# Product brief: wind-up tin toy robot

**Who and why**
- For children from about six, and for adults who buy tin toys as gifts.
- They want a robot that walks by itself without batteries and looks good on a shelf.

**What it does**
- Wound by hand and set down on a table or hard floor, it walks on two legs, lifting its feet in turn, and stays upright without help.
- One winding gives at least 0.4 m and at least 15 seconds of walking.
- The arms can be posed by hand and stay where they are put.
- The chest has a flat area of at least 50 x 35 mm for a message or a shop's print.

**Size and mass**
- About 180 mm tall, to match the shelf range.
- At most 135 mm wide over everything that sticks out, and 95 mm deep with the arms down, also while walking.
- At most 350 g.

**Handling**
- Winding takes no more than 150 N mm at the fingers.
- Children will hold the feet while they wind, so a blocked mechanism must take the full drive.
- Nothing comes loose that could be lost or swallowed.

**Life and environment**
- Dry rooms, 5 to 35 °C, damp hands.
- 500 full windings.

**Standards**
- EN 71-1 for toys: edges, small parts, moving parts.

**Volume and cost**
- 100,000 a year.
- Shop price about €25, so no more than €6 ex works, packed.

**Open**
- Mechanism, materials, processes and suppliers are the designer's choice, as long as the outside reads as a tin toy.

## Design

## What one winding has to do

At the 350 g limit the robot weighs 3.4 N. It must cover 0.4 m on one winding, and fingers give at most 150 N mm. The hardest load on the mechanism is not walking: it is a child holding the feet while the spring is fully wound.

Frame: x points rearward, y across, z up.

## A 14 mm step from a 2 mm crank

| Choice | Option | At the brief's limits | Verdict |
|---|---|---|---|
| Legs | Each foot carried on two timed cranks | The foot follows the crank's circle, so 24 mm a turn needs a 6 mm throw: 3.4 x 6 x 2.8 = 57 N mm at the spring before friction | Loses; also needs a second, timed shaft |
| | One crank, with legs hanging from a slide | 2 mm throw: 3.4 x 2 x 2.8 = 19 N mm | Chosen |
| Speed | Air fan on the last wheel | 400 mm² of blade at 0.9 m/s takes under 0.001 W; about 0.2 W must go | Loses |
| | Weighted pallet rattled by a star wheel | Its knocks use up the surplus | Chosen |
| Balance | Plain soles | The feet's inner edges stop 1.5 mm short of the robot's middle, so it falls inward | Loses |
| | Prongs under the other foot | Support reaches 10.5 mm past the middle | Chosen |

Each leg is two steel bars, 61.9 mm between hip and ankle, hung 17.5 mm apart from a slide that moves only up and down. Bars, slide and sole form a parallelogram, which keeps the sole level. The crank pin passes through the front bar 17.5 mm below the hip. It lifts the slide by 4 mm and swings the foot by 2 x 2 x 61.9/17.5 = 14 mm. Two steps make 28 mm a turn. The cranks sit half a turn apart on one shaft, which also serves the cost aim.

## Standing on one foot

Each sole has two prongs, 7 mm wide. Left and right prongs cross at the same x, but only when one foot is at least 3.4 mm above the other; they are 1.7 mm thick over their beads. The inner skirt of each foot is cut back 7.2 mm high to let them pass.

With all the weight on the tip of one prong, its root sees 3.4 x 22.5 = 77 N mm. Even without the bead, a 7 x 0.7 mm section gives 134 MPa, which mild steel takes.

The weight acts 13 mm inboard of the bars and tips the foot through its play. A lug on the sole rises to 14.5 mm and leans on the bars, so the 0.15 mm of float at the ankle costs only 0.7 degrees. The soles are set 1.2 degrees down toward the middle to make up for ankle and hip play together.

## Spring, train and speed

The spring is a strip of 8 x 0.25 mm, about 970 mm long, which gives 14 N mm a turn. Fully wound it gives 120 N mm, at 120/(8 x 0.25²/6) = 1,440 MPa, so it must be hardened clock-spring strip of about 2,000 MPa.

Dry walking takes an estimated 36 N mm, which leaves (120 - 36)/14 = 6 useful turns. Driving the crank directly would give under 0.2 m. A wheel of 50 teeth on a pinion of 18 gives 16.7 crank turns, or 0.47 m. A second pair, 48 to 8, drives the star wheel.

| Axis | Needs | Has |
|---|---|---|
| Arbor | 19 N mm to lift the robot, about 36 with dry friction | 120 wound |
| Crank | 3.4 x 2 = 7 N mm | 120/2.8 = 43 wound |
| Shoulder | under 0.26 N x 50 mm = 13 N mm | about 90 from a wave washer, estimated |

With the feet held, 43 N mm puts 43/2 = 22 N on one crank pin. The shaft's 2 mm square, its corners cut by the 2.5 mm round, then sees 22 x 4.2/1.24 = 75 MPa in bending.

Steel shafts run directly in the holes of the motor plates. The key is fast on the arbor, and a ratchet joins the arbor to the first wheel, so winding does not drive the legs backward. There are no cables.

## A tin body that closes around the motor

Head and torso are drawn as one, split into front and rear shells. A separate head would add a joint and tooling that €6 does not need to carry. The rear shell slips about 4 mm under the front one, and six tabs close the seam. The motor plates carry the body by four lugs. The front pair folds into a pocket behind the chest panel.

The body reaches 160 mm at the cap; an open wire coil brings it to 177 mm for little mass. The key's bow stands outside the arm, where fingers reach it, and sets the width.

## Pieces and processes at 100,000 a year

| Pieces | Material | Process and what it asks |
|---|---|---|
| Shells, cap, ears, eyes, arm halves, spring cup | Steel DC01, 0.35 mm | Drawn, trimmed, pierced: rounded edges, open on one side |
| Leg covers | Steel DC01, 0.35 mm | Blanked and bent |
| Motor plates and floor, wheels, soles, slides, bars, pallet, click | Steel DC01, 0.6 to 1.2 mm | Blanked and bent; the click is case-hardened |
| Arbor, crankshaft, posts, staffs, shoulder pins | Steel C10C | Cold headed: steps and collars from wire |
| Rivets | Brass C260 | Cold headed |
| Pinions | Brass C360 | Turned and hobbed |
| Eccentrics, pallet weight | Sintered bronze, oil-filled | Pressed along one axis |
| Ratchet hub | Sintered steel | Pressed along one axis |
| Key | Zinc | Die-cast |
| Hands, feet | ABS | Injection moulded |
| Mainspring, click spring, head coil | Spring steel | Wound or bent |
| Chest panel | PVC | Die-cut |

Bought: four M4 washers, two M4 wave washers and eight 3.2 mm retaining clips. There are no screws; tabs, rivets and press fits serve the cost aim.

## Order of assembly and repair

1. Rivet up the legs and set each sole on a gauge. Crimp each arm round its hand.
2. Load spring, train and governor into the motor case. Close it with the second plate and the floor.
3. Press on the eccentrics, clip on the legs, then oil and run the motor.
4. Fit the leg covers and the front shell. Clip in the arms through the open back.
5. Close the rear shell. Add panel, ears, cap and coil, and press on the key last.

The tabs are folded once, so a finished robot is replaced, not repaired.

## Check against the brief

| Target | Verdict |
|---|---|
| About 180 mm tall | Met: 177 mm |
| 135 mm wide | Met: 121 mm over the key |
| 95 mm deep | Met: 84 mm with a foot at the end of its stroke |
| 350 g | To be tested: budget 275 g, but the pieces add up to an estimated 313 g |
| 0.4 m a winding | To be tested: 0.47 m at 36 N mm; if more friction raises that to 52 N mm, 0.38 m, a miss. Pivots and oil must keep it under 48 N mm, or the spring must grow |
| 15 s | To be tested: about 20 s estimated |
| Walks upright | To be tested |
| 150 N mm to wind | To be tested: 120 N mm from the spring, to which friction adds |
| Holds with feet blocked | To be tested: 75 MPa at the crankshaft with the force square to the crank, but it can rise near dead centre; that peak has to be worked out for shaft and eccentrics before release |
| Arms stay put | To be tested |
| Message area 50 x 35 mm | Met: 57 x 41 mm |
| 500 windings | To be tested; the spring works hard at 1,440 MPa |
| Dry rooms at 5 to 35 °C, damp hands | To be tested, with the oil at 5 °C; the outer steel is painted or plated |
| EN 71-1, nothing loose | Missed: the turning key can nip a finger at the left elbow, as below; the gap between foot and leg cover closes from about 5 to 1 mm at each step, and must be shown not to nip or be reshaped; edges, small parts and hold of the pieces are to be tested |
| €6 | Not costed; one crankshaft, no screws, and pressed and headed parts serve it, but pieces, tools, labour and packing are still to be priced |

Weak spots I accept:
- The key stops the left arm from turning full circle.
- The panel bridges the lug pocket, so it is softer there to write on.

Three I do not accept:
- A sole only 0.3 degrees off its set may make the robot rock when fully wound, hence the gauge. Series soles must prove to stay within that, or the play at ankle and hip must shrink.
- With the left arm fully back, the elbow blocks the key and so the motor. This stays open until the key stands still, as the next point asks.
- The turning key passes the left elbow by about 2.4 mm when the arm hangs down, where a finger could be nipped. Before release, the key must be made to stand still while the robot walks. For that, the spring's outer end has to pull the first wheel, and the ratchet has to hold the arbor to a motor plate. Still to be worked out are a spring cup that turns with that wheel, room for the click beside the wheel of 48 teeth, and a spring coiled the other way, without which the robot would walk backward. The model still has the turning key.

design.py (build123d, millimetres) builds the pieces and their assembly, and ends with product, the parts list, where each made piece names the folder of its shop programs. Its other words: bodies: what moves as one, the first standing still; joins: how the copies of a body hold; joints: a tree, each at 0 in the pose drawn; loops: pins that close a linkage; couples: gears, screws, belts and cables; followers: pushed along until they touch; springs: their two ends; order: each copy with the way it comes from, and how far; show: about six seconds of the product at work; pushed: stays until it is moved on; yearly: how many are made in a year; spec: the ratings, loads, sizes and flows of such a product; drives: what moves each axis; balances: it walks, flies, swims or balances. Part 1 of 2:

FILE: design.py
"""Yonezawa"message robot": a wind-up walker of tinplate.

It walks toward -x; the key is on its left side, -y.
"""

import math
from functools import cache

from build123d import *


# Stock
TIN = 0.35
PLATE = 0.6  # motor plates and wheels
HEAVY = 0.7  # soles, hip slides and escape wheel
TAB_W, TAB_L, SLOT_PLAY = 2.5, 2.0, 0.3  # folded tabs and their slots

# Torso and head, from the torso's underside
TORSO_Z = 61
TORSO_D, TORSO_W, TORSO_H, TORSO_CORNER, TORSO_EDGE = 65, 72, 55, 7, 6
HEAD_D, HEAD_W, HEAD_H, HEAD_EDGE, HEAD_LEAN, NECK_R = 49, 43, 43, 5, 4, 4.5
LAP_W, LAP_RAMP, LAP_ROOT, LAP_STEP = 5, 0.8, TIN + 0.15, TIN + 0.3  # the front shell's rim laps over the rear one's, and flares toward its mouth
SEAM_TAB_RUN, SEAM_TAB_L, SHOULDER_TAB_Y = 0.2, 1.6, 27.5
SIDE_TAB_Z, CROWN_TAB_Y, CROWN_WINDOW = 11, 14, (30, 18)
PANEL_W, PANEL_H, PANEL_R, PANEL_Z, PANEL_T = 57, 41, 3, 27.5, 0.3  # the message board
POCKET, POCKET_DEPTH, POCKET_SLOPE = (34, 8), 1, 55  # behind the panel, for the motor's folded lugs

# Cap, ears, eyes and coil
CAP_D, CAP_W, CAP_H, CAP_CORNER, CAP_EDGE, CAP_TAPER = 48, 47, 10.5, 6, 3, 9
CAP_TAB_W, CAP_TAB_L = 18, 2.6  # one wide tab a side, folded into a window above the ear
CAP_Z = TORSO_H + HEAD_H + LAP_STEP + TIN - CAP_H
PEAK_W, PEAK_OUT, PEAK_BEND = 36, 8, 0.8
EAR_Z = 75
EAR_DOME = [3.9, (-60, 1.6), (45, 0.9), 1.1, (-75, 3.6)]  # from the crown outward: straights and (angle, radius)
EAR_GROOVE = [(-55, 0.5), (110, 0.9), (-55, 0.5)]  # 0.6 deep, the seat of the coil's hook
EYE_Y, EYE_Z = 11, 79
EYE_SECTION = [3.2, (35, 0.9), (-125, 0.9), 0.2]
COIL_WIRE, COIL_R, COIL_TURNS, COIL_PITCH, COIL_RISE, COIL_TILT = 1.4, 7.3, 8.5, 5.9, 33, 8
HOOK_WRAP, TAIL_R, TAIL_SLANT, TAIL_DROP = 270, 3, 60, 4
HOOK_PINCH, HOOK_SET = 0.2, 6  # each hook is bent this much smaller, and so many degrees further, than it sits in its groove

# Arms, from the shoulder pin
SHOULDER_Z, ARM_Y = 32, 44
ARM_BEADS = [((0, 0), 12), ((2.5, -14), 10.5), ((3.5, -25.5), 11.8), ((-8.5, -33.5), 10.3), ((-20, -39), 11.5)]
ARM_OUTLINE = [(-15.5, 15.5, 15), (14, 15.5, 12), (20, -33.5, 15), (-26, -59.5, 14), (-40.5, -31.5, 13), (-11.5, -21, 7), (-11.5, -10.5, 6), (-15.5, -5.5, 10)]
ARM_COLLAR, ARM_BLEND, ARM_ROOT, ARM_FLANGE, ARM_CURL = 2.5, 2, 0.6, 3.2, 1.5 * TIN
TRAY_H, TRAY_EDGE, TRAY_BOSS, TRAY_SINK = 6.6, 3, 11.6, 1  # the arm's inner side, with the sunk seat of the pin
PIN_COLLAR, PIN_COLLAR_H, PIN_PEEN_H, PIN_PLAY, PIN_EYE = 8.8, 1.2, 0.7, 0.3, 4.8  # the shoulder pin runs in the shell and in the motor plate
WRIST_ANGLE, WRIST = 203, 8.5
HAND_R, HAND_REACH, HAND_OUT, HAND_IN, HAND_TAPER, HAND_EDGE = 8.5, 16.5, 10, 6, 15, 2
HAND_SEAM, HAND_RIM, HAND_BLEND, HAND_DISH, HAND_DISH_H = 0.9, 2, 1.2, 9.5, 1.2
HAND_WALL, HAND_CORE, HAND_TONGUE = 1.6, 9.6, 2

# Leg covers and feet
COVER_FRONT, COVER_REAR, COVER_Y, COVER_BEND, COVER_Z, COVER_TOP = -20.5, 26, 19, 2, 23, 64.5
COVER_LAP, COVER_STEP, COVER_SEAM_Z = 2, TIN + 0.1, 29  # the left cover laps over the right one, and is tabbed to it
COVER_STRAPS = [(-9, 8), (22, TAB_W)]  # x and width of the straps that reach in to the motor plate
COVER_LIP_X, COVER_LIP_PLAY = (-9.5, 21.5), 0.5  # the lip that keeps the leg bars from being spread
FOOT_L, FOOT_W, FOOT_H, FOOT_TOE, FOOT_EDGE, FOOT_X, FOOT_Y = 60, 35, 17.5, 13, 9, 1, 19

# Key
KEY_X, KEY_Z, KEY_Y = 8, 38, 55.5
LOBE_D, LOBE_T, LOBE_PITCH, LOBE_DIMPLE, BOW_T = 13.6, 3.6, 19.6, 6.6, 1.8
KEY_HUB_D, KEY_HUB_L = 9, 12
BOW_HALF = [(7, -1.5), (7, 4), (4, 4.5), (2, 8)]  # the web between the lobes and the hub
KEY_SQUARE, KEY_SOCKET, KEY_HOLE = 3, 8, 5

# Fits and rivets
RUN, FLOAT, SLIP, LEAD_IN = 0.1, 0.15, 0.04, 0.3  # running play on a diameter, end float, play on a square, chamfer
GRIP = 0.1  # interference, borne only by the crests of a knurl or the corners of a square
ARBOR_PLAY = 0.06  # in the plates and the main wheel, to keep the teeth in mesh
RIVET_TAIL, PEEN_SPREAD, PEEN_H = 2, 1.6, 0.5
STUD_D, STUD_END = 4, 1.2  # shoulder pins and guide rivets, and what stands beyond a clip's groove
CLIP_GROOVE, CLIP_D, CLIP_T, CLIP_MOUTH, GROOVE_W = 3.2, 7, 0.6, 2.7, 0.65  # DIN 6799 3.2
WASHER_BORE, WASHER_D, WASHER_T = 4.3, 9, 0.8  # ISO 7089 M4
WAVE_T, WAVE_FITTED = 0.5, 0.7  # DIN 137 M4, 1 high when free

# Motor frame
MOTOR_Y, MOTOR_FRONT, MOTOR_REAR, MOTOR_Z, MOTOR_TOP = 9, -14, 25, 24.4, 77
INNER_Y = MOTOR_Y - PLATE
NECK = [(15, MOTOR_TOP, 2), (12, 84, 4), (4, 98, 4), (-5, 98, 4), (-7, MOTOR_TOP, 2)]  # each plate rises to its shoulder pin
WINDOWS = [(18, 56, 9), (16, 70, 9), (6.5, 70, 6), (-7.5, 58, 6), (-7.5, 46, 6)]  # x, z and diameter of the holes through which the train is oiled
LUG_Z, LUG_W, LUG_ARM = 73, 3, 8
END_Z, END_TABS_Z = (26, 60), (31, 55)
FLOOR_TANGS_X, FLOOR_WINGS_X = (-7, 19), (-17, -11)
POST_D, TOP_POST = 3, (0, 86.5)

# Spring and ratchet: 14 mN m a turn, 77 as drawn and 120 wound. The key winds anticlockwise. Walking takes 27 mN m oiled,
# 36 dry and 52 at worst, so about 6 of the 6.7 turns walk the robot, 0.47 m in 20 s
SPRING_W, SPRING_T, SPRING_TURNS, SPRING_PITCH, SPRING_SET = 8, 0.25, 17.5, 0.44, 5.4
SPRING_BEND, SPRING_TANG, HUB_ANGLE, SPRING_TAIL, SPRING_LOOP = 1.2, 0.6, 25, 6.5, 250
CUP_D, CUP_H, CUP_EDGE, CUP_HOLE, CUP_ANGLE, CUP_WINDOW, CUP_WINDOW_AT = 26, 8.7, 1, 10.2, 60, (5, 8.5), 130
ARBOR_D, WHEEL_SEAT, ARBOR_COLLAR, CORE_D, HUB_SLOT = 4, 4.8, 5.8, 9.6, 1.5
CORE_CONE = (0.7, 1.2)  # a side, and long: it opens the spring's first turn
RATCHET_TEETH, RATCHET_TIP, RATCHET_ROOT, RATCHET_T = 12, 6.5, 5.6, 1.6
CLICK_R, CLICK_ANGLE, CLICK_BOSS, CLICK_T = 9.1, 38, 2.15, 0.8  # the pivot lies outside the teeth's tangent, so the load draws the click in
CLICK_RIVET = (2.4, 1.6, 4, 0.8)  # shoulder, tail, head and its height
CLICK_WIRE, CLICK_BOW, CLICK_BEND, CLICK_HOLE, CLICK_BOW_AT = 0.4, 8.4, 0.8, 0.8, -28
CLICK_LEG, CLICK_WINDOW = 2.4, 2.6  # both legs pass right through the main wheel, the click's one in a window
CLICK_SLOPE, CLICK_RAMP = 45, 1.8  # the fixed end slopes down and seats on the main wheel, which keeps its leg out of the governor wheel

# Train: 2.8 x to the crank, 16.7 x to the escape wheel
MODULE, SHIFT, BACKLASH = 0.5, 0.4, 0.08
MAIN_TEETH, CRANK_TEETH, GOVERNOR_TEETH, ESCAPE_TEETH = 50, 18, 48, 8
WHEEL_Y, PINION_L, PINION_Y, COLLAR_H = -2.5, 3.6, -0.8, 0.6
WHEEL_HOLES, WHEEL_HOLE_D, WHEEL_HOLE_R = 10, 3.2, 8.5
GOVERNOR_HOLES, GOVERNOR_HOLE_D, GOVERNOR_HOLE_R = 6, 5, 7
SHAFT_D, SHAFT_SQUARE, SHAFT_COLLAR, SHAFT_COLLAR_L = 2.5, 2, 4, 0.8
PIVOT_D, PIVOT_Y, PIVOT_END = 1.6, -2.55, 0.9  # escape wheel and pallet run on fixed staffs, between a shoulder and the left plate
STAR_TEETH, STAR_TIP, STAR_ROOT, STAR_Y, STAR_SEAT = 8, 7, 5, -6.9, 4
PALLET_T, PALLET_GAP, PALLET_SEAT = 1.2, 12, (5.6, 4.5)  # the seat is a square: over its corners and its flats
PALLET_HALF = [(-4.2, 2.5, 0.6), (-5.6, 5.4, 0.6), (-8.4, 5.2, 0.4), (-9.5, 7.6, 0.6), (-7.5, 8.4, 1), (-2.5, 6.8, 3), (3.8, 3.8, 2)]  # either nose yields up to a friction of 1.2
WEIGHT_D, WEIGHT_ARM, WEIGHT_WAIST, WEIGHT_HUB = 8.5, 17, 3, 7.6  # two bobs, whose inertia holds the crank to 70 rpm wound and 35 near the end

# Legs and soles. Two bars hang from each hip slide and keep the sole level; the crank pin swings the front one
# and lifts the slide with it, so that the foot runs on an oval 14 long and 4 high
BAR_GAP, THROW, HIP_RISE, ANKLE_Z = 17.5, 2, 17.5, 6
CRANK_PIN, WEB_D, WEB_T, WEB_SOCKET, WEB_PLAY = 2.5, 7.5, 3.3, 2.3, 0.25
BAR_T, BAR_W, BAR_EYE, BAR_FLOAT, BAR_PLAY = 1.2, 5, 7.5, FLOAT, 0.05  # float under a rivet's head, and play at the motor's floor
LEG_RIVET = (3.5, 2.5, 7.5, 1.1)  # shoulder, tail, head and its height
SLIDE_W, GUIDE_GAP, GUIDE_TAIL, GUIDE_COLLAR, GUIDE_SPARE = 7, 22, 2.5, 6, 0.5
FOOT_WALL, FOOT_DRAFT, FOOT_PEG, FOOT_PEGS_X, SOLE_INSET, SOLE_DIMPLE = 1.3, 3.5, 3.2, (-20, 17), 0.4, (5, 1)
PRONG_W, PRONG_REACH, PRONGS_X, PRONG_ROOM = 7, 10.5, (-13, 24), 1.5
SOLE_SET = 1.2  # degrees that the prongs dip, set on a gauge after riveting: the leg's play takes up as much, so the robot stands upright
RIB_L, RIB_W, RIB_H = 26, 1.6, 1  # the bead along each prong
ANKLE_LUG, LUG_RELIEF, LUG_TOP = 3.5, 1.25, 14.5  # the sole's lug rises well above the rivets and leans on the bars there, which keeps the ankle upright
RIGHT_ARM_POSE = 30


def polar(radius, angle):
    return Vector(radius * math.cos(math.radians(angle)), radius * math.sin(math.radians(angle)))


def side_plane(x, y, z, angle=0):
    """A plane across the robot whose normal points to the key's side; angles count anticlockwise from there."""
    way = polar(1, angle)
    return Plane((x, y, z), x_dir=(way.X, 0, way.Y), z_dir=(0, -1, 0))


def trail(steps, heading=0, side=0):
    """The edges of a run of straights and (angle, radius) bends from the origin, or of a line beside it."""
    at, edges = Vector(), []
    for step in steps:
        start = at + polar(side, heading + 90)
        if isinstance(step, tuple):
            angle, radius = step[0], math.copysign(step[1], step[0])
            centre = at + polar(radius, heading + 90)
            edges.append(Edge.make_three_point_arc(start, *(centre + polar(radius - side, heading - 90 + angle * f) for f in (0.5, 1))))
            heading += angle
            at = centre + polar(radius, heading - 90)
        else:
            edges.append(Edge.make_line(start, start + polar(step, heading)))
            at += polar(step, heading)
    return edges


def strip(steps, thick, heading=0):
    """The section of a bent strip whose middle line follows the steps."""
    left, right = (trail(steps, heading, way * thick / 2) for way in (1, -1))
    ends = [Edge.make_line(left[0] @ 0, right[0] @ 0), Edge.make_line(left[-1] @ 1, right[-1] @ 1)]
    face = Face(Wire([*left, *right, *ends]))
    return face if face.normal_at().Z > 0 else -face


def run_length(steps):
    return sum(math.radians(abs(s[0])) * s[1] if isinstance(s, tuple) else s for s in steps)


def rounded(corners):
    """A polygon from (x, y) or (x, y, radius) corners."""
    with BuildSketch() as shape:
        Polygon(*[c[:2] for c in corners], align=None)
        for x, y, radius in [c for c in corners if len(c) == 3]:
            fillet(shape.vertices().sort_by_distance((x, y, 0))[0], radius)
    return shape.sketch


def tab_plane(root, points, folds):
    """The plane of a tab: its root in the middle of the sheet, the way it points and the way it is folded."""
    return Plane(root, x_dir=points, z_dir=Vector(points).cross(Vector(folds)))


def tab_steps(thick, reach, tail=TAB_L, angle=90):
    """A tab that is folded against a face which lies reach beyond its root."""
    return [reach - thick / 2, (angle, thick), tail]


def tab(plane, steps, folded, thick=TIN, width=TAB_W):
    with BuildPart() as part:
        with BuildSketch(plane):
            add(strip(steps if folded else [run_length(steps)], thick))
        extrude(amount=width / 2, both=True)
    return part.part


def slot(plane, thick=TIN, width=TAB_W, depth=3):
    """The slot that a tab passes, with room for its bend."""
    with BuildPart() as part:
        with BuildSketch(plane):
            with Locations((0, thick / 6)):
                Rectangle(2 * depth, thick * 5 / 3)
        extrude(amount=(width + SLOT_PLAY) / 2, both=True)
    return part.part


def fold_window(plane, steps, width=TAB_W):
    """The window into which a tab swings as it is folded; its tail ends up against the near edge."""
    tail, swing = trail(steps)[-1], run_length(steps[1:]) - steps[1][1] + TIN / 2 + SLOT_PLAY / 2
    way = plane.from_local_coords(tail % 0) - plane.origin
    with BuildPart() as part:
        with BuildSketch(Plane(plane.from_local_coords(tail @ 0.5), x_dir=way, z_dir=plane.z_dir)):
            with Locations((0, TIN / 2)):
                Rectangle(2 * tail.length, swing, align=(Align.CENTER, Align.MAX))
        extrude(amount=(width + SLOT_PLAY) / 2, both=True)
    return part.part


# ---------------------------------------------------------------- shells

@cache
def body_form(inset):
    """Torso and head as one solid, inset from the painted face."""
    lean = math.tan(math.radians(HEAD_LEAN))
    half, top = HEAD_D / 2 - inset * math.hypot(1, lean), HEAD_H - inset
    with BuildPart() as head:
        with BuildSketch(Plane.XZ):
            with Locations((0, TORSO_H)):
                Polygon((-half - 10 * lean, -10), (half + 10 * lean, -10), (half - top * lean, top), (top * lean - half, top), align=None)
        extrude(amount=HEAD_W / 2 - inset, both=True)
        fillet(head.edges().filter_by_position(Axis.Z, TORSO_H, 2 * TORSO_H), HEAD_EDGE - inset)
    with BuildPart() as form:
        with BuildSketch(Plane.YZ):
            with Locations((0, TORSO_H / 2)):
                RectangleRounded(TORSO_W - 2 * inset, TORSO_H - 2 * inset, TORSO_CORNER - inset)
        extrude(amount=TORSO_D / 2 - inset, both=True)
        fillet(form.faces().filter_by(Axis.X).edges(), TORSO_EDGE - inset)
        add(head.part)
        fillet(form.edges(Select.NEW), NECK_R + inset)
    return form.part


@cache
def shell_form(way, inset, rim):
    """The draw of the front (-1) or rear (1) shell, as deep as x = rim."""
    with BuildPart() as form:
        add(body_form(inset))
        if way > 0:
            split(bisect_by=Plane.YZ.offset(rim), keep=Keep.TOP)
        else:
            split(bisect_by=Plane.YZ.offset(-LAP_W / 2), keep=Keep.BOTTOM)
            root, mouth = (section(body_form(inset - step), Plane.YZ.offset(x), mode=Mode.PRIVATE).face() for step, x in ((LAP_ROOT, LAP_RAMP - LAP_W / 2), (LAP_STEP, LAP_W / 2)))
            loft([form.faces().sort_by(Axis.X)[-1], root, mouth], ruled=True)
            if rim > LAP_W / 2:
                extrude(mouth, amount=rim - LAP_W / 2, dir=(1, 0, 0))
            with BuildSketch(Plane.YZ.offset(inset - TORSO_D / 2)):
                with Locations((0, LUG_Z - TORSO_Z)):
                    RectangleRounded(POCKET[0] + inset / 2, POCKET[1] + inset / 2, 3 + inset / 4)
            extrude(amount=POCKET_DEPTH, taper=POCKET_SLOPE, mode=Mode.SUBTRACT)
    return form.part


def seam_tabs():
    """Six tabs on the front shell's rim: shoulders, flanks and crown."""
    out = LAP_STEP - TIN / 2
    places = [((SHOULDER_TAB_Y, TORSO_H + out), (0, -1)), ((TORSO_W / 2 + out, SIDE_TAB_Z), (-1, 0)), ((CROWN_TAB_Y, TORSO_H + HEAD_H + out), (0, -1))]
    return [tab_plane((LAP_W / 2, side * y, z), (1, 0, 0), (0, side * fy, fz)) for (y, z), (fy, fz) in places for side in (-1, 1)]


def ear_plane(side):
    return Plane((0, side * HEAD_W / 2, EAR_Z), x_dir=(1, 0, 0), z_dir=(0, side, 0))


def eye_plane(side):
    lean = polar(1, HEAD_LEAN)
    return Plane(((EYE_Z - TORSO_H) * lean.Y / lean.X - HEAD_D / 2, side * EYE_Y, EYE_Z), x_dir=(lean.Y, 0, lean.X), z_dir=(-lean.X, 0, lean.Y))


def boss_tabs(steps, seat=Plane.XY):
    """The two tabs on the rim of an ear or eye."""
    radius = (trail(steps)[-1] @ 1).X
    return [tab_plane(seat.origin + seat.x_dir * way * radius, -seat.z_dir, seat.x_dir * -way) for way in (-1, 1)]


def cap_tabs(z=0):
    down = polar(1, CAP_TAPER)
    y = CAP_W / 2 - TIN / 2 / down.X
    return [tab_plane((0, side * y, z), (0, side * down.Y, -down.X), (0, -side * down.X, -down.Y)) for side in (-1, 1)]


LUG_X = {-1: TIN + POCKET_DEPTH - TORSO_D / 2, 1: TORSO_D / 2 - TIN}


def lug_tabs(way):
    """The motor plates' lugs, in the chest (-1) or the back (1)."""
    return [tab_plane((LUG_X[way], side * (MOTOR_Y - PLATE / 2), LUG_Z - TORSO_Z), (way, 0, 0), (0, side, 0)) for side in (-1, 1)]


REAR_RIM = LAP_RAMP + RUN - LAP_W / 2
SEAM_TAB = [SEAM_TAB_RUN, (90, TIN), SEAM_TAB_L]
CAP_TAB, CAP_TAB_ROOT = [0.2, (90 + CAP_TAPER, TIN), CAP_TAB_L], 0.05
HOOK_Y = COIL_TURNS * COIL_PITCH / 2
GROOVE = trail(EAR_GROOVE)[1] @ 0.5  # the bottom of the ear's groove: X along the wall, -Y into it
EAR_SECTION = [*EAR_DOME, *EAR_GROOVE, HOOK_Y - HEAD_W / 2 - GROOVE.X]
EAR_PLAIN = [*EAR_DOME, HOOK_Y - HEAD_W / 2 + GROOVE.X]  # before the groove is rolled


def shell_notches(way):
    """What the trim takes out of the rim of the front (-1) or rear (1) shell."""
    with BuildPart() as notches:
        with BuildSketch(Plane.XY.offset(TORSO_H + HEAD_H)):  # under the cap, to fold the tabs of the ears
            RectangleRounded(*CROWN_WINDOW, 3)
        if way > 0:  # round the shoulder pins
            with BuildSketch(*(side_plane(-LAP_W / 2, side * TORSO_W / 2, SHOULDER_Z) for side in (-1, 1))):
                SlotCenterToCenter(LAP_W, STUD_D + 3 * PIN_PLAY)
        extrude(amount=2, both=True)
    return [*notches.solids(), *(fold_window(p, CAP_TAB, CAP_TAB_W) for p in cap_tabs(CAP_Z + CAP_TAB_ROOT))]


def shell_cuts(way):
    """What is pierced in the front (-1) or rear (1) shell after drawing."""
    with BuildPart() as holes:
        with BuildSketch():
            with Locations(((COVER_FRONT + COVER_REAR) / 2, 0)):
                RectangleRounded(COVER_REAR - COVER_FRONT + 2 * RUN, 2 * (COVER_Y + RUN), COVER_BEND)
        if way < 0:  # for the shoulder pins
            with BuildSketch(*(side_plane(0, side * TORSO_W / 2, SHOULDER_Z) for side in (-1, 1))):
                Circle((STUD_D + PIN_PLAY) / 2)
        extrude(amount=2, both=True)
    cuts = [*holes.solids(), *(slot(p, PLATE, LUG_W) for p in lug_tabs(way))]
    cuts += [slot(p) for side in (-1, 1) for p in boss_tabs(EAR_SECTION, ear_plane(side)) if p.origin.X * way > 0]
    if way < 0:
        return cuts + [slot(p) for side in (-1, 1) for p in boss_tabs(EYE_SECTION, eye_plane(side))]
    return cuts + [fold_window(p, SEAM_TAB) for p in seam_tabs()]


def make_front_shell(folded=True):
    with BuildPart() as shell:
        add(shell_form(-1, 0, LAP_W / 2))
        add(shell_form(-1, TIN, LAP_W), mode=Mode.SUBTRACT)
        for side in (-1, 1):  # the eye of the shoulder pin
            with BuildSketch(side_plane(0, side * (TORSO_W / 2 + LAP_STEP - TIN / 2), SHOULDER_Z)):
                Circle(PIN_EYE)
                split(bisect_by=Plane.YZ.offset(LAP_W / 2))
            extrude(amount=TIN / 2, both=True)
        add([*shell_notches(-1), *shell_cuts(-1)], mode=Mode.SUBTRACT)
        add([tab(p, SEAM_TAB, folded) for p in seam_tabs()])
    return shell.part


def make_rear_shell():
    with BuildPart() as shell:
        add(shell_form(1, 0, REAR_RIM))
        add(shell_form(1, TIN, -LAP_W), mode=Mode.SUBTRACT)
        add([*shell_notches(1), *shell_cuts(1)], mode=Mode.SUBTRACT)
    return shell.part


def panel_outline():
    with BuildSketch() as panel:
        RectangleRounded(PANEL_W, PANEL_H, PANEL_R)
    return panel.sketch


def make_chest_panel():
    return blanked(panel_outline(), PANEL_T)


def cap_form(inset, skirt=0):
    """The cap's draw, running on by skirt below its rim."""
    slope = math.tan(math.radians(CAP_TAPER))
    grow = skirt * slope - inset * math.hypot(1, slope)
    with BuildPart() as form:
        with BuildSketch(Plane.XY.offset(-skirt)):
            RectangleRounded(CAP_D + 2 * grow, CAP_W + 2 * grow, CAP_CORNER + grow)
        extrude(amount=CAP_H + skirt - inset, taper=CAP_TAPER)
        fillet(form.faces().sort_by(Axis.Z)[-1].edges(), CAP_EDGE - inset)
    return form.part


def peak_section(length):
    """The front wall turning out into the peak, in the plane XZ."""
    return Pos(TIN / 2 - CAP_D / 2, 0.2) * strip([0.2, (CAP_TAPER - 90, PEAK_BEND), length], TIN, heading=-90 - CAP_TAPER)


def make_cap(folded=True):
    with BuildPart() as peak:
        with BuildSketch(Plane.XZ):
            add(peak_section(PEAK_OUT))
        extrude(amount=PEAK_W / 2, both=True)
        with BuildSketch():
            with Locations((1 - CAP_D / 2, 0)):
                Ellipse(PEAK_OUT + 1, PEAK_W / 2 - 0.2)
        extrude(amount=CAP_H, both=True, mode=Mode.INTERSECT)
    with BuildPart() as cap:
        add(cap_form(0))
        add(cap_form(TIN, 1), mode=Mode.SUBTRACT)
        add(peak.part)
        add([tab(p, CAP_TAB, folded, width=CAP_TAB_W) for p in cap_tabs(CAP_TAB_ROOT)])
    return cap.part


def round_pressing(steps, skirt=0):
    """A round pressing from its section; its rim lies on z = 0, and the wall runs on by skirt."""
    with BuildPart() as part:
        with BuildSketch(Plane.XZ):
            with Locations((0, -(trail(steps)[-1] @ 1).Y)):
                add(strip([*steps[:-1], steps[-1] + skirt], TIN))
        revolve(axis=Axis.Z)
    return part.part


def boss(steps, folded):
    with BuildPart() as part:
        add(round_pressing(steps))
        add([tab(p, tab_steps(TIN, TIN), folded) for p in boss_tabs(steps)])
    return part.part


def make_ear(folded=True):
    with BuildPart() as ear:
        add(boss(EAR_SECTION if folded else EAR_PLAIN, folded))
        Box(LAP_W + 1, HEAD_H, 2 * (LAP_STEP + RUN), mode=Mode.SUBTRACT)  # its rim bridges the shells' lap
    return ear.part


def make_eye(folded=True):
    return boss(EYE_SECTION, folded)


HOOK_R = (trail(EAR_DOME)[-1] @ 1).X + GROOVE.Y + (TIN + COIL_WIRE) / 2 - HOOK_PINCH
HOOK_NECK = math.degrees(math.acos(TAIL_R / (HOOK_R + TAIL_R)))


def coil_tail():
    """From the tip of a hook up to the first turn, in one plane."""
    slant = polar(1, TAIL_SLANT)
    across = (COIL_R - 2 * TAIL_R * (1 - slant.X)) / slant.Y
    stem = COIL_RISE - TAIL_DROP - 2 * TAIL_R * slant.Y - across * slant.X - (HOOK_R + TAIL_R) * math.sin(math.radians(HOOK_NECK))
    return [*2 * [(-HOOK_WRAP / 2, HOOK_R)], (HOOK_NECK, TAIL_R), stem, (TAIL_SLANT, TAIL_R), across, (-TAIL_SLANT, TAIL_R), TAIL_DROP]


def hook_tip():
    """The plane in which the left tail starts."""
    angle = HOOK_WRAP + 180 - HOOK_NECK
    tip = polar(HOOK_R, angle)
    return side_plane(tip.X, -HOOK_Y, tip.Y, angle - 90)


def make_head_coil():
    """Built about the ears' axis, y."""
    tail = [hook_tip().location * e for e in trail(coil_tail())]
    turns = [Plane((0, k * COIL_PITCH / 2 - HOOK_Y, COIL_RISE), x_dir=(-(-1) ** k, 0, 0), z_dir=(0, 1, 0)).location * Edge.make_helix(COIL_PITCH, COIL_PITCH / 2, COIL_R) for k in range(round(2 * COIL_TURNS))]
    with BuildPart() as coil:
        for path in (Wire(tail), Rot(0, 0, 180) * Wire(tail)):
            with BuildSketch(Plane(path @ 0, z_dir=path % 0)):
                Circle(COIL_WIRE / 2)
            sweep(path=path)
        with BuildSketch(Plane((-COIL_R, -HOOK_Y, COIL_RISE))):
            Circle(COIL_WIRE / 2)
        sweep(path=Wire(turns), is_frenet=True)
    return coil.part


# ---------------------------------------------------------------- arms

WRIST_BEAD = Vector(ARM_BEADS[-1][0])
WRIST_PLANE = Plane(WRIST_BEAD + polar(WRIST, WRIST_ANGLE), z_dir=polar(1, WRIST_ANGLE))
TRAY_SEAT = TRAY_H - TRAY_SINK  # from the arm's seam to the collar of its pin


def arm_outline(inset):
    with BuildSketch() as outline:
        add(rounded(ARM_OUTLINE))
        offset(amount=-inset, kind=Kind.INTERSECTION)
    return outline.sketch


@cache
def arm_form(inset, flange):
    """The five beads on a block whose top is the flange."""
    with BuildPart() as beads:
        for (x, y), radius in ARM_BEADS:
            with Locations((x, y, ARM_COLLAR)):
                Sphere(radius - inset, rotation=(0, 0, -35))
        split(bisect_by=Plane.XY.offset(ARM_COLLAR))
        fillet([e for e in beads.edges(Select.ALL).filter_by_position(Axis.Z, ARM_COLLAR + 1, 20) if e.radius < min(r for _, r in ARM_BEADS) + 1 and abs(e.normal().dot(polar(1, 55))) < 0.999], ARM_BLEND + inset)
        extrude(beads.faces().sort_by(Axis.Z)[0], amount=ARM_COLLAR + 1)
    with BuildPart() as form:
        with BuildSketch(Plane.XY.offset(TIN - inset)):
            add(arm_outline(flange))
        extrude(amount=-3)
        add(beads.part)
        fillet(form.edges(Select.NEW), ARM_ROOT + inset)
    return form.part


def make_left_arm():
    with BuildPart() as arm:
        add(arm_form(0, ARM_CURL + TIN / 2))
        add(arm_form(TIN, -1), mode=Mode.SUBTRACT)
        split(bisect_by=WRIST_PLANE, keep=Keep.BOTTOM)
    return arm.part


@cache
def tray_form(inset, flange):
    """The arm's inner side, hanging from a block whose underside is the flange."""
    with BuildPart() as form:
        with BuildSketch(Plane.XY.offset(inset - TIN)):
            add(arm_outline(flange))
        extrude(amount=4)
        with BuildSketch():
            add(arm_outline(ARM_FLANGE + inset))
        extrude(amount=inset - TRAY_H)
        fillet(form.faces().filter_by(Axis.Z).sort_by(Axis.Z)[1].inner_wires()[0].edges(), ARM_ROOT + inset)
        fillet(form.faces().sort_by(Axis.Z)[0].edges(), TRAY_EDGE - inset)
        with BuildSketch(Plane.XY.offset(inset - TRAY_H)):  # the seat of the pin's collar
            Circle(TRAY_BOSS / 2 + inset * math.tan(math.pi / 8))
        extrude(amount=TRAY_SINK, taper=45, mode=Mode.SUBTRACT)
    return form.part


def rim_steps(folded):
    """The rim of the inner half: curled until its edge bears on the outer half's flange, or still upright."""
    curl = [(270, ARM_CURL)]
    return curl if folded else [(90, ARM_CURL), run_length(curl) - run_length([(90, ARM_CURL)])]


def arm_rim(steps):
    path = arm_outline(ARM_CURL + TIN / 2).wire()
    top = path.edges().filter_by(GeomType.LINE).sort_by(Axis.Y)[-1]
    with BuildPart() as rim:
        with BuildSketch(Plane(top @ 0.5 - Vector(0, 0, TIN / 2), x_dir=(0, 1, 0), z_dir=(1, 0, 0))):
            add(strip(steps, TIN))
        sweep(path=path)
    return rim.part


def make_left_arm_back(folded=True):
    with BuildPart() as back:
        add(tray_form(0, ARM_CURL + TIN / 2))
        add(tray_form(TIN, -1), mode=Mode.SUBTRACT)
        add(arm_rim(rim_steps(folded)))
        with BuildSketch():
            Circle((STUD_D + RUN) / 2)
        extrude(amount=-ARM_Y, mode=Mode.SUBTRACT)
        split(bisect_by=WRIST_PLANE, keep=Keep.BOTTOM)
    return back.part


def mirrored(piece):
    with BuildPart() as other:
        mirror(piece, about=Plane.XY)
    return other.part


def make_right_arm():
    return mirrored(make_left_arm())


def make_right_arm_back(folded=True):
    return mirrored(make_left_arm_back(folded))


def make_hand():
    """Built about the middle of the last bead, pointing along x."""
    cuff, bead, seam = WRIST + RUN, ARM_BEADS[-1][1] - TIN - RUN, Plane.XY.offset(HAND_SEAM)
    with BuildPart() as hand:
        for height in (HAND_OUT, -HAND_IN):
            with BuildSketch(seam):
                SlotCenterToCenter(2 * HAND_REACH, 2 * HAND_R)
            extrude(amount=height - HAND_SEAM, taper=HAND_TAPER)
        fillet(hand.faces().filter_by(Axis.Z).edges(), HAND_EDGE)
        with BuildSketch(seam):
            SlotCenterToCenter(2 * HAND_REACH, 2 * (HAND_R + HAND_RIM))
        rim = extrude(amount=HAND_WALL / 2, both=True, mode=Mode.PRIVATE)
        add(rim.fillet(0.6, rim.faces().filter_by(Axis.Z).edges()))
        fillet(hand.edges(Select.NEW), HAND_BLEND)
        for draft in (-1, 1):
            split(bisect_by=Plane((cuff, 0, HAND_SEAM), z_dir=Vector(1, 0, 0).rotate(Axis.Y, draft)))
        with BuildSketch(seam):  # the tongue and peg that the forearm traps
            Circle(bead)
            with Locations((cuff / 2 - 1, 0)):
                Rectangle(cuff + 3, 2 * bead, mode=Mode.INTERSECT)
        extrude(amount=HAND_TONGUE)
        for height in (ARM_COLLAR + bead - RUN, TIN - TRAY_H):
            with BuildSketch(seam):
                Circle(HAND_WALL)
            extrude(amount=height - HAND_SEAM, taper=1)
        with BuildSketch(Plane.XY.offset(HAND_OUT)):
            with Locations((HAND_REACH - 0.5, 0)):
                Circle(HAND_DISH / 2)
        extrude(amount=-HAND_DISH_H, taper=50, mode=Mode.SUBTRACT)
        with BuildSketch(Plane.XY.offset(-HAND_IN)):  # cored from the inner side
            with Locations((HAND_REACH - 1, 0)):
                SlotCenterToCenter(2, HAND_CORE)
        extrude(amount=HAND_IN + HAND_OUT - HAND_DISH_H - HAND_WALL, taper=1, mode=Mode.SUBTRACT)
    return hand.part


# ---------------------------------------------------------------- key

def square_hole(d, across):
    """Takes the square of a round shaft, whose corners are what is left of d."""
    with BuildSketch() as hole:
        Circle(d / 2)
        Rectangle(across + SLIP, across + SLIP, mode=Mode.INTERSECT)
    return hole.sketch


def key_socket():
    return Plane.XZ.offset(-KEY_HUB_L) * square_hole(ARBOR_D - GRIP, KEY_SQUARE)


def make_key():
    """The bow lies in the plane XY, and the hub points along y."""
    with BuildPart() as lobe:
        Cylinder(LOBE_D / 2, LOBE_T)
        fillet(lobe.edges().filter_by(GeomType.CIRCLE), LOBE_T / 2 - 0.1)
        for way in (-1, 1):
            with BuildSketch(Plane.XY.offset(way * LOBE_T / 2)):
                Circle(LOBE_DIMPLE / 2)
            extrude(amount=-way * 0.7, taper=35, mode=Mode.SUBTRACT)
    with BuildPart() as key:
        with BuildSketch():
            add(rounded(BOW_HALF + [(-x, y) for x, y in BOW_HALF[::-1]]))
        extrude(amount=BOW_T / 2, both=True)
        with Locations((-LOBE_PITCH / 2, 0), (LOBE_PITCH / 2, 0)):
            add(lobe.part)
        with BuildSketch():
            with Locations((0, KEY_HUB_L * 0.65)):
                Ellipse(KEY_HUB_D / 2, KEY_HUB_L * 0.6)
            split(bisect_by=Plane.YZ)
            split(bisect_by=Plane.XZ.offset(-KEY_HUB_L))
        revolve(axis=Axis.Y)
        extrude(key_socket(), amount=KEY_SOCKET, mode=Mode.SUBTRACT)
    return key.part


# ---------------------------------------------------------------- places in the motor, as (x, z)

ARBOR = Vector(KEY_X, KEY_Z)


def on_arbor(point, angle):
    """Spring, ratchet and main wheel are drawn as seen from the right; this is where a point of theirs lies."""
    return ARBOR + Vector(point.X, -point.Y).rotate(Axis.Z, angle)


CRANK = ARBOR + Vector(-BAR_GAP / 2, math.sqrt((MODULE * (MAIN_TEETH + CRANK_TEETH) / 2) ** 2 - (BAR_GAP / 2) ** 2))
ESCAPE = CRANK + Vector(0, MODULE * (GOVERNOR_TEETH + ESCAPE_TEETH) / 2)
PALLET = ESCAPE + Vector(0, PALLET_GAP)
SHOULDER = Vector(0, TORSO_Z + SHOULDER_Z)
SLIDE = Vector(KEY_X, CRANK.Y + HIP_RISE)  # the middle of a hip slide at half lift
HIPS = [Vector(way * BAR_GAP / 2, 0) for way in (-1, 1)]  # from there, as are the guides
GUIDES = [Vector(0, way * GUIDE_GAP / 2) for way in (-1, 1)]
ECCENTRIC_Y = MOTOR_Y + FLOAT
SEAT_Y = ECCENTRIC_Y + WEB_T + WEB_PLAY  # the inner face of the leg bars
ANKLE_GRIP = (LUG_TOP - ANKLE_Z, -LEG_RIVET[2] / 2)  # the bars bear on the lug's top and on the lower edge of the rivets' heads
ANKLE_TILT = math.degrees(BAR_FLOAT / (ANKLE_GRIP[0] - ANKLE_GRIP[1]))  # the part of the sole's set that the ankle's float takes up
BAR_L = SLIDE.Y - THROW - ANKLE_Z - polar(SEAT_Y + PRONG_REACH, SOLE_SET - ANKLE_TILT).Y
SPRING_R = (CORE_D + SPRING_T) / 2
SPRING_STEPS = [SPRING_TANG, (90, SPRING_BEND), *((180, SPRING_R + k * SPRING_PITCH / 2) for k in range(round(2 * SPRING_TURNS))), SPRING_TAIL, *2 * [(-SPRING_LOOP / 2, (POST_D + SPRING_T) / 2 + 0.02)]]
SPRING_START = Vector(SPRING_R - SPRING_BEND - SPRING_TANG, -SPRING_BEND)
SPRING_POST = on_arbor(SPRING_START + trail(SPRING_STEPS)[-1].arc_center, HUB_ANGLE)
POSTS = [SPRING_POST, Vector(TOP_POST)]
CLICK_ENDS = {  # from the bow down into the click (1) and into the main wheel (-1)
    1: [(-90, CLICK_BEND), CLICK_LEG],
    -1: [(-CLICK_SLOPE, CLICK_BEND), CLICK_RAMP, (CLICK_SLOPE - 90, CLICK_BEND), CLICK_LEG - polar(CLICK_RAMP, CLICK_SLOPE).Y],
}
CLICK_TIPS = [Vector(way * CLICK_BOW, (trail(steps)[-1] @ 1).X).rotate(Axis.Z, CLICK_BOW_AT) for way, steps in CLICK_ENDS.items()]
CLICK_HOLES = [tip + polar(way * (CLICK_HOLE - CLICK_WIRE) / 2, CLICK_BOW_AT) for tip, way in zip(CLICK_TIPS, (1, -1))]


def turned(corners):
    """A solid of revolution about z from (r, z) or (r, z, radius) corners."""
    with BuildPart() as part:
        with BuildSketch(Plane.XZ):
            add(rounded(corners))
        revolve(axis=Axis.Z)
    return part.part


def peened_end(z, way, peened, d=RIVET_TAIL, high=PEEN_H):
    """The corners of a tail that comes out of a sheet at z: spread to a head, or as long as that takes, with a lead-in."""
    head = PEEN_SPREAD * d
    if peened:
        return [(d / 2, z), (head / 2, z), (head / 2 - high / 2, z + way * high), (0, z + way * high)]
    long = high * (head**2 + head * (head - high) + (head - high) ** 2) / 3 / d**2 + 2 * LEAD_IN**2 / d
    return pointed_end(z + way * long, way, d)


def pointed_end(z, way, d, point=LEAD_IN):
    return [(d / 2, z - way * point), (d / 2 - point, z), (0, z)]


def clip_groove(z, grooved):
    """The corners of the groove for a clip, from z upward."""
    return [(STUD_D / 2, z), (CLIP_GROOVE / 2, z), (CLIP_GROOVE / 2, z + GROOVE_W), (STUD_D / 2, z + GROOVE_W)] * grooved


def rivet_corners(sizes, shoulder, grip, peened):
    d, tail, head, high = sizes
    return [(0, shoulder + high), (head / 2, shoulder + high, 0.4), (head / 2, shoulder), (d / 2, shoulder), (d / 2, 0), (tail / 2, 0), *peened_end(-grip, -1, peened, tail)]


def make_rivet(peened=True):
    """The shoulder rivet of the hips and the ankles."""
    return turned(rivet_corners(LEG_RIVET, BAR_T + BAR_FLOAT, HEAVY, peened))


def make_click_rivet(peened=True):
    return turned(rivet_corners(CLICK_RIVET, CLICK_T + 2 * RUN, PLATE, peened))


GUIDE_SEAT = SEAT_Y - HEAVY - MOTOR_Y  # from the plate's outer face, as are the next five
GUIDE_CLIP = GUIDE_SEAT + HEAVY + FLOAT
GUIDE_GROOVE = GUIDE_CLIP + CLIP_T - GROOVE_W
PIN_SEAT = ARM_Y - TRAY_SEAT - MOTOR_Y
PIN_CLIP = -(PLATE + WAVE_FITTED + WASHER_T + CLIP_T)
PIN_GROOVES = (PIN_CLIP, CLIP_T - GROOVE_W)


def guide_corners(peened, grooved=True):
    """From the tail inside the plate: spacing collar, journal in the slide's slot, and the clip's groove."""
    collar = [(GUIDE_TAIL / 2, 0), (GUIDE_COLLAR / 2, 0), (GUIDE_COLLAR / 2, GUIDE_SEAT), (STUD_D / 2, GUIDE_SEAT)]
    return peened_end(-PLATE, -1, peened, GUIDE_TAIL)[::-1] + collar + clip_groove(GUIDE_GROOVE, grooved) + pointed_end(GUIDE_CLIP + CLIP_T + STUD_END, 1, STUD_D)


def make_guide_rivet(peened=True):
    return turned(guide_corners(peened))


def pin_corners(peened, grooved=True):
    """From inside the motor: a groove on each side of the plate, the stem through the shell, the collar, and the tail in the arm."""
    under, grooves = PIN_SEAT - PIN_COLLAR_H, [corner for z in PIN_GROOVES for corner in clip_groove(z, grooved)]
    collar = [(STUD_D / 2, under), (PIN_COLLAR / 2, under), (PIN_COLLAR / 2, PIN_SEAT), (STUD_D / 2, PIN_SEAT)]
    return pointed_end(PIN_CLIP - STUD_END, -1, STUD_D, 2 * LEAD_IN)[::-1] + grooves + collar + peened_end(PIN_SEAT + TIN + WASHER_T, 1, peened, STUD_D, PIN_PEEN_H)


def make_shoulder_pin(peened=True):
    return turned(pin_corners(peened))


def ring(bore, outside, thick):
    with BuildPart() as part:
        with BuildSketch():
            Circle(outside / 2)
            Circle(bore / 2, mode=Mode.SUBTRACT)
        extrude(amount=thick)
    return part.part


def make_wave_washer():
    return ring(WASHER_BORE, WASHER_D, WAVE_T)


def make_washer():
    return ring(WASHER_BORE, WASHER_D, WASHER_T)


def make_clip():
    with BuildPart() as clip:
        add(ring(CLIP_GROOVE, CLIP_D, CLIP_T))
        Box(CLIP_D, CLIP_MOUTH, 3 * CLIP_T, align=(Align.MIN, Align.CENTER, Align.CENTER), mode=Mode.SUBTRACT)
    return clip.part


def post_foot(peened):
    """The corners of the end of a post or staff that is riveted in the motor case."""
    return [*peened_end(-MOTOR_Y, -1, peened)[::-1], (RIVET_TAIL / 2, -INNER_Y), (POST_D / 2, -INNER_Y)]


def post_corners(peened):
    return post_foot(peened) + [(r, -z) for r, z in post_foot(peened)[::-1]]


def make_post(peened=True):
    return turned(post_corners(peened))


def staff_corners(peened):
    return post_foot(peened) + [(POST_D / 2, -PIVOT_Y), (PIVOT_D / 2, -PIVOT_Y), *pointed_end(MOTOR_Y + PIVOT_END, 1, PIVOT_D, PIVOT_D / 3)]


def make_staff(peened=True):
    """It is riveted upright in the case, so that its point finds the left plate's hole."""
    return turned(staff_corners(peened))


def emboss(length, width, high, z):
    """A dimple, or a bead along y, that stands on z: the sizes of its flat top, with walls at 45 degrees."""
    with BuildPart() as form:
        with BuildSketch(Plane.XY.offset(z)):
            if length > width:
                SlotOverall(length + 2 * high, width + 2 * high, rotation=90)
            else:
                Circle(width / 2 + high)
        extrude(amount=high, taper=45)
    return form.part


# ---------------------------------------------------------------- motor frame
# The plates lie in XY as seen from the key's side, with z = 0 in the middle of the motor.

def flat_tab(at, z, points, folds):
    return tab_plane(Vector(at) + Vector(0, 0, z), points, folds)


def cup_tabs(angle=0):
    return [flat_tab(polar(way * (CUP_D - TIN) / 2, angle), 0, (0, 0, -1), polar(-way, angle)) for way in (1, -1)]


def floor_tangs(side):
    return [flat_tab((x, MOTOR_Z), side * (MOTOR_Y - PLATE / 2), (0, -1, 0), (0, 0, -side)) for x in FLOOR_TANGS_X]


def cover_tabs():
    return [flat_tab((x, COVER_TOP), MOTOR_Y, (0, 0, -1), (0, -1, 0)) for x, _ in COVER_STRAPS]


def end_tabs():
    return [flat_tab((MOTOR_FRONT, z), INNER_Y, (0, 0, 1), (1, 0, 0)) for z in END_TABS_Z]


def plate_corners(front):
    """The outline of a side plate, whose lower part begins at x = front."""
    low = LUG_Z - LUG_ARM / 2
    return [(front, MOTOR_Z, 0.5), (MOTOR_REAR, MOTOR_Z, 0.5), (MOTOR_REAR, low, 1), (LUG_X[1], low, 0.5), (LUG_X[1], MOTOR_TOP, 0.5), *NECK, (LUG_X[-1], MOTOR_TOP, 0.5), (LUG_X[-1], low, 0.5), (front, low, 1)]


def plate_holes(side):
    """(place, diameter) of the round holes of the right (-1) or left (1) plate."""
    bearings = [(ARBOR, ARBOR_D + ARBOR_PLAY), (CRANK, SHAFT_D + RUN), (SHOULDER, STUD_D + RUN)]
    staffs = [(p, (PIVOT_D if side > 0 else RIVET_TAIL) + RUN) for p in (ESCAPE, PALLET)]
    rivets = [*((p, RIVET_TAIL + RUN) for p in POSTS), *((SLIDE + g, GUIDE_TAIL + RUN) for g in GUIDES)]
    return [*bearings, *staffs, *rivets, *((Vector(x, z), d) for x, z, d in WINDOWS)]


def flat_slot(plane, width, thick=PLATE):
    """A slot in a motor plate, with room for the tab's bend."""
    folds = plane.y_dir
    with BuildSketch() as shape:
        with Locations(Location((plane.origin.X, plane.origin.Y), math.degrees(math.atan2(folds.Y, folds.X)))):
            with Locations((thick / 6, 0)):
                Rectangle(thick * 5 / 3, width + SLOT_PLAY)
    return shape.sketch


def plate_slots(side):
    cuts = [flat_slot(p, TAB_W) for p in cover_tabs()]
    if side > 0:
        return cuts + [flat_slot(p, LUG_W) for p in end_tabs()]
    return cuts + [Pos(ARBOR) * flat_slot(p, TAB_W) for p in cup_tabs(CUP_ANGLE)]


LUG_TAB = tab_steps(PLATE, TIN + RUN)
END_WALL = [1, (90, 1.5 * PLATE), 2 * INNER_Y - PLATE]
END_TAB = tab_steps(PLATE, PLATE)
END_ROOT = MOTOR_FRONT + 1.5 * PLATE + 1


def plate_outline(side):
    """The right (-1) or left (1) plate, pierced, without what is bent or folded."""
    with BuildSketch() as plate:
        add(rounded(plate_corners(MOTOR_FRONT - 2 if side > 0 else END_ROOT)))
        for place, d in plate_holes(side):
            with Locations(place):
                Circle(d / 2, mode=Mode.SUBTRACT)
        add(plate_slots(side), mode=Mode.SUBTRACT)
    return plate.sketch


def side_plate(side, folded):
    with BuildPart() as plate:
        with BuildSketch(Plane.XY.offset(side * INNER_Y)):
            add(plate_outline(side))
        extrude(amount=side * PLATE)
        add([tab(p, END_TAB, folded, PLATE, LUG_W) for p in floor_tangs(side)])
        add([tab(flat_tab((x, LUG_Z), side * (MOTOR_Y - PLATE / 2), (way, 0, 0), (0, 0, side)), LUG_TAB, folded, PLATE, LUG_W) for way, x in LUG_X.items()])
    return plate.part


def make_motor_plate(folded=True):
    return side_plate(1, folded)


def make_motor_case(folded=True):
    """The right plate, bent to form the motor's front end."""
    with BuildPart() as case:
        add(side_plate(-1, folded))
        add(tab(flat_tab((END_ROOT, sum(END_Z) / 2), PLATE / 2 - MOTOR_Y, (-1, 0, 0), (0, 0, 1)), END_WALL, True, PLATE, END_Z[1] - END_Z[0]))
        add([tab(p, END_TAB, folded, PLATE, LUG_W) for p in end_tabs()])
    return case.part


def floor_outline():
    """It ties the plates by their tangs; the leg bars lean on its long edges, and its wings centre the leg covers."""
    (front, wing), rear, edge, tip = FLOOR_WINGS_X, MOTOR_REAR - 2 * RUN, SEAT_Y - BAR_PLAY, COVER_Y - TIN - RUN
    half = [(rear, edge, 0.5), (wing, edge, 1), (wing, tip, 1), (front, tip, 1)]
    with BuildSketch() as floor:
        add(rounded(half + [(x, -y, r) for x, y, r in half[::-1]]))
        add([flat_slot(flat_tab((x, side * (MOTOR_Y - PLATE / 2)), 0, (0, 0, -1), (0, -side, 0)), LUG_W) for x in FLOOR_TANGS_X for side in (-1, 1)], mode=Mode.SUBTRACT)
    return floor.sketch


def make_motor_floor():
    return blanked(floor_outline(), PLATE)


CUP_SECTION = [(CUP_D - TIN) / 2 - CUP_EDGE, (-90, CUP_EDGE), CUP_H - TIN / 2 - CUP_EDGE]


def make_spring_cup(folded=True):
    with BuildPart() as cup:
        add(round_pressing(CUP_SECTION))
        Cylinder(CUP_HOLE / 2, 3 * CUP_H, mode=Mode.SUBTRACT)
        with BuildSketch():  # the spring's tail leaves here, toward the front
            with Locations(polar(CUP_D / 2, CUP_WINDOW_AT)):
                RectangleRounded(*CUP_WINDOW, 1, rotation=CUP_WINDOW_AT)
        extrude(amount=CUP_H, mode=Mode.SUBTRACT)
        add([tab(p, tab_steps(TIN, PLATE), folded) for p in cup_tabs()])
    return cup.part


# ---------------------------------------------------------------- spring, arbor and ratchet

def make_mainspring():
    """Tang and eye are annealed before they are bent; the turns between them stay hard."""
    with BuildPart() as spring:
        with BuildSketch():
            with Locations(SPRING_START):
                add(strip(SPRING_STEPS, SPRING_T))
        extrude(amount=SPRING_W / 2, both=True)
    return spring.part


ARBOR_END = KEY_Y - KEY_HUB_L + KEY_SOCKET
HUB_FACE, WHEEL_BACK = -WHEEL_Y - RUN, PLATE + RUN - WHEEL_Y  # z of the shoulders on each side of the main wheel
ARBOR_KNURL = 1 - INNER_Y


def arbor_corners():
    """From the right: journal, knurled seat of the hub, seat of the main wheel, collar, and the key's stem."""
    steps = [(ARBOR_D + GRIP, ARBOR_KNURL + LEAD_IN, HUB_FACE), (WHEEL_SEAT, HUB_FACE, WHEEL_BACK), (ARBOR_COLLAR, WHEEL_BACK, INNER_Y - FLOAT)]
    middle = [(ARBOR_D / 2, ARBOR_KNURL), *((d / 2, z) for d, *ends in steps for z in ends), (ARBOR_D / 2, INNER_Y - FLOAT)]
    return pointed_end(-MOTOR_Y - 1, -1, ARBOR_D, 0.6)[::-1] + middle + pointed_end(ARBOR_END, 1, ARBOR_D, 0.8)


def squared(round_part, across, start, end):
    with BuildPart() as part:
        add(round_part)
        with BuildSketch(Plane.XY.offset(start)):
            Circle(across)
            Rectangle(across, across, mode=Mode.SUBTRACT)
        extrude(amount=end - start, mode=Mode.SUBTRACT)
    return part.part


def make_arbor():
    return squared(turned(arbor_corners()), KEY_SQUARE, ARBOR_END - KEY_SOCKET - 0.5, ARBOR_END)


HUB_L = INNER_Y - FLOAT - WHEEL_Y - RUN


def ratchet_outline():
    pitch = 360 / RATCHET_TEETH
    return rounded([(*tuple(polar(r, k * pitch + a))[:2], 0.1) for k in range(RATCHET_TEETH) for r, a in ((RATCHET_TIP, 0), (RATCHET_ROOT, 0))])

def hub_slot():
    """The slot for the spring's tang, rounded on the side that pulls."""
    x, y, r = SPRING_START.X - 0.2, SPRING_T / 2 - SPRING_BEND, SPRING_BEND - SPRING_T / 2
    return rounded([(x, y - HUB_SLOT, 0.3), (CORE_D / 2 + 0.5, y - HUB_SLOT), (CORE_D / 2 + 0.5, 0.5), (CORE_D / 2 - 0.02, 0.5), (CORE_D / 2 - 0.02, y, r), (x, y, 0.1)])


def make_ratchet_hub():
    """The ratchet stands on z = 0, and the spring's core on the ratchet."""
    r, (lead, long) = CORE_D / 2, CORE_CONE
    with BuildPart() as hub:
        add(turned([(0, 0), (r, 0), (r, HUB_L - long), (r - lead, HUB_L), (0, HUB_L)]))
        extrude(hub_slot(), amount=HUB_L, dir=(0, 0, 1), mode=Mode.SUBTRACT)
        with BuildSketch():
            add(ratchet_outline())
        extrude(amount=RATCHET_T)
        Cylinder(ARBOR_D / 2, 3 * HUB_L, mode=Mode.SUBTRACT)
    return hub.part


def click_outline():
    """Drawn about the arbor, its nose in a tooth."""
    nose, heel, belly = polar(RATCHET_ROOT + 0.06, 0.1 - CLICK_ANGLE), polar(RATCHET_TIP + 0.9, 0.1 - CLICK_ANGLE), polar(RATCHET_TIP + 0.3, -12)
    with BuildSketch() as click:
        add(rounded([(nose.X, nose.Y, 0.1), (heel.X, heel.Y, 0.4), (CLICK_R - 0.3, -5.2, 1.5), (CLICK_R + CLICK_BOSS - 0.2, -0.8), (CLICK_R - CLICK_BOSS + 0.1, 0), (belly.X, belly.Y, 1)]))
        with Locations((CLICK_R, 0)):
            Circle(CLICK_BOSS)
            Circle((CLICK_RIVET[0] + RUN) / 2, mode=Mode.SUBTRACT)
        with Locations(CLICK_HOLES[0]):
            Circle(CLICK_HOLE / 2, mode=Mode.SUBTRACT)
    return click.sketch


def blanked(outline, thick):
    with BuildPart() as part:
        with BuildSketch():
            add(outline)
        extrude(amount=thick)
    return part.part


def make_click():
    return blanked(click_outline(), CLICK_T)


def make_click_spring():
    """A half ring that draws the click toward the arbor; its legs point along -z."""
    down = [[Plane((way * CLICK_BOW, 0, 0), x_dir=(0, 1, 0), z_dir=(1, 0, 0)).location * e for e in trail(steps)] for way, steps in CLICK_ENDS.items()]
    path = Wire([*down[0], Edge.make_three_point_arc((CLICK_BOW, 0), (0, -CLICK_BOW), (-CLICK_BOW, 0)), *down[1]])
    with BuildPart() as spring:
        with BuildSketch(Plane(path @ 0, z_dir=path % 0)):
            Circle(CLICK_WIRE / 2)
        sweep(path=path)
    return spring.part


# ---------------------------------------------------------------- train

def tip_radius(teeth, shift):
    return MODULE * (teeth / 2 + (1 + shift if teeth > ESCAPE_TEETH else 1.2))


def gear_outline(teeth, shift):
    """Involute teeth of 20 degrees, one of them on the x axis."""
    pressure = math.radians(20)
    base, root, tip = MODULE * teeth / 2 * math.cos(pressure), MODULE * (teeth / 2 + shift - 1.25), tip_radius(teeth, shift)

    def half(r):
        roll = math.acos(min(base / r, 1))
        return math.degrees((math.pi / 2 + 2 * shift * math.tan(pressure) - BACKLASH / MODULE) / teeth + math.tan(pressure) - pressure - math.tan(roll) + roll)

    low, pitch = max(base, root), 360 / teeth
    with BuildSketch() as gear:
        with BuildLine():
            for a in (k * pitch for k in range(teeth)):
                for way in (-1, 1):
                    ThreePointArc(*(polar(r, a + way * half(r)) for r in (low, (low + tip) / 2, tip)))
                    if low > root:
                        Line(polar(root, a + way * half(low)), polar(low, a + way * half(low)))
                Line(polar(tip, a - half(tip)), polar(tip, a + half(tip)))
                Line(polar(root, a + half(low)), polar(root, a + pitch - half(low)))
        make_face()
    return gear.sketch


def meshed(angle, teeth, mate_teeth, way):
    """The angle of a pinion that lies in the direction way from a wheel at angle."""
    toward = math.degrees(math.atan2(way.Y, way.X))
    return toward + 180 + (180 - (angle - toward) * teeth) / mate_teeth


def main_wheel_outline():
    with BuildSketch() as wheel:
        add(gear_outline(MAIN_TEETH, -SHIFT))
        Circle((WHEEL_SEAT + ARBOR_PLAY) / 2, mode=Mode.SUBTRACT)
        for place, d in ((Vector(CLICK_R, 0), CLICK_RIVET[1] + RUN), (CLICK_TIPS[0] + polar(LEAD_IN, CLICK_BOW_AT), CLICK_WINDOW), (CLICK_HOLES[1], CLICK_HOLE)):
            with Locations(place):
                Circle(d / 2, mode=Mode.SUBTRACT)
        with Locations(*(polar(WHEEL_HOLE_R, k * 360 / WHEEL_HOLES) for k in range(WHEEL_HOLES) if k not in (0, 4, 9))):
            Circle(WHEEL_HOLE_D / 2, mode=Mode.SUBTRACT)
    return wheel.sketch


def make_main_wheel():
    return blanked(main_wheel_outline(), PLATE)


def governor_wheel_outline():
    with BuildSketch() as wheel:
        add(gear_outline(GOVERNOR_TEETH, -SHIFT))
        with PolarLocations(GOVERNOR_HOLE_R, GOVERNOR_HOLES):
            Circle(GOVERNOR_HOLE_D / 2, mode=Mode.SUBTRACT)
    return wheel.sketch


def collared(outline, bore, thick):
    """A wheel whose drawn collar is a press fit."""
    with BuildPart() as wheel:
        add(blanked(outline, thick))
        Cylinder((bore + thick) / 2, thick + COLLAR_H, align=(Align.CENTER, Align.CENTER, Align.MIN))
        Cylinder(bore / 2, 10 * thick, mode=Mode.SUBTRACT)
    return wheel.part


def make_governor_wheel():
    return collared(governor_wheel_outline(), SHAFT_D, PLATE)


def star_outline():
    return rounded([(*tuple(polar(r, (k + f) * 360 / STAR_TEETH))[:2], 0.3) for k in range(STAR_TEETH) for r, f in ((STAR_TIP, 0), (STAR_ROOT, 0.5))])


def make_escape_wheel():
    return collared(star_outline(), STAR_SEAT - GRIP, HEAVY)


def pallet_outline():
    with BuildSketch() as pallet:
        add(rounded(PALLET_HALF + [(x, -y, r) for x, y, r in PALLET_HALF[::-1]]))
        add(square_hole(PALLET_SEAT[0] - GRIP, PALLET_SEAT[1]), mode=Mode.SUBTRACT)
    return pallet.sketch


def make_pallet():
    return blanked(pallet_outline(), PALLET_T)


RUNNER_Y = PIVOT_Y - FLOAT  # the right end of the escape pinion and of the pallet's weight
RUNNER_L = RUNNER_Y + INNER_Y - FLOAT
STAR_STEP = RUNNER_Y - STAR_Y  # from that end to the shoulder that the star is pressed against
PALLET_STEP = STAR_STEP - (PALLET_T - HEAVY) / 2


def weight_outline():
    with BuildSketch() as weight:
        Rectangle(WEIGHT_WAIST, 2 * WEIGHT_ARM)
        Circle(WEIGHT_HUB / 2)
        with Locations((0, -WEIGHT_ARM), (0, WEIGHT_ARM)):
            Circle(WEIGHT_D / 2)
        fillet([v for v in weight.vertices() if abs(abs(v.X) - WEIGHT_WAIST / 2) < 0.01], 1)
    return weight.sketch


def pallet_seat():
    return square_hole(PALLET_SEAT[0], PALLET_SEAT[1] - SLIP)


def make_pallet_weight():
    """The pallet is pressed on its square, and the left plate keeps it there."""
    with BuildPart() as weight:
        add(blanked(weight_outline(), PALLET_STEP))
        extrude(pallet_seat(), amount=RUNNER_L)
        chamfer(weight.faces().sort_by(Axis.Z)[-1].edges(), LEAD_IN)
        Cylinder((PIVOT_D + RUN) / 2, 3 * RUNNER_L, mode=Mode.SUBTRACT)
    return weight.part


def pinion(teeth, blank, bore):
    """Teeth hobbed along a turned blank, given by its corners; the bore's lead-in is at its top."""
    long = max(z for _, z in blank)
    with BuildPart() as part:
        add(blanked(gear_outline(teeth, SHIFT), long))
        add(turned([(0, 0), *blank, (0, long)]), mode=Mode.INTERSECT)
        with Locations((0, 0, long)):
            CounterSinkHole(bore / 2, bore / 2 + LEAD_IN, counter_sink_angle=90)
    return part.part


def crank_pinion_blank():
    return [(tip_radius(CRANK_TEETH, SHIFT), z) for z in (0, PINION_L)]
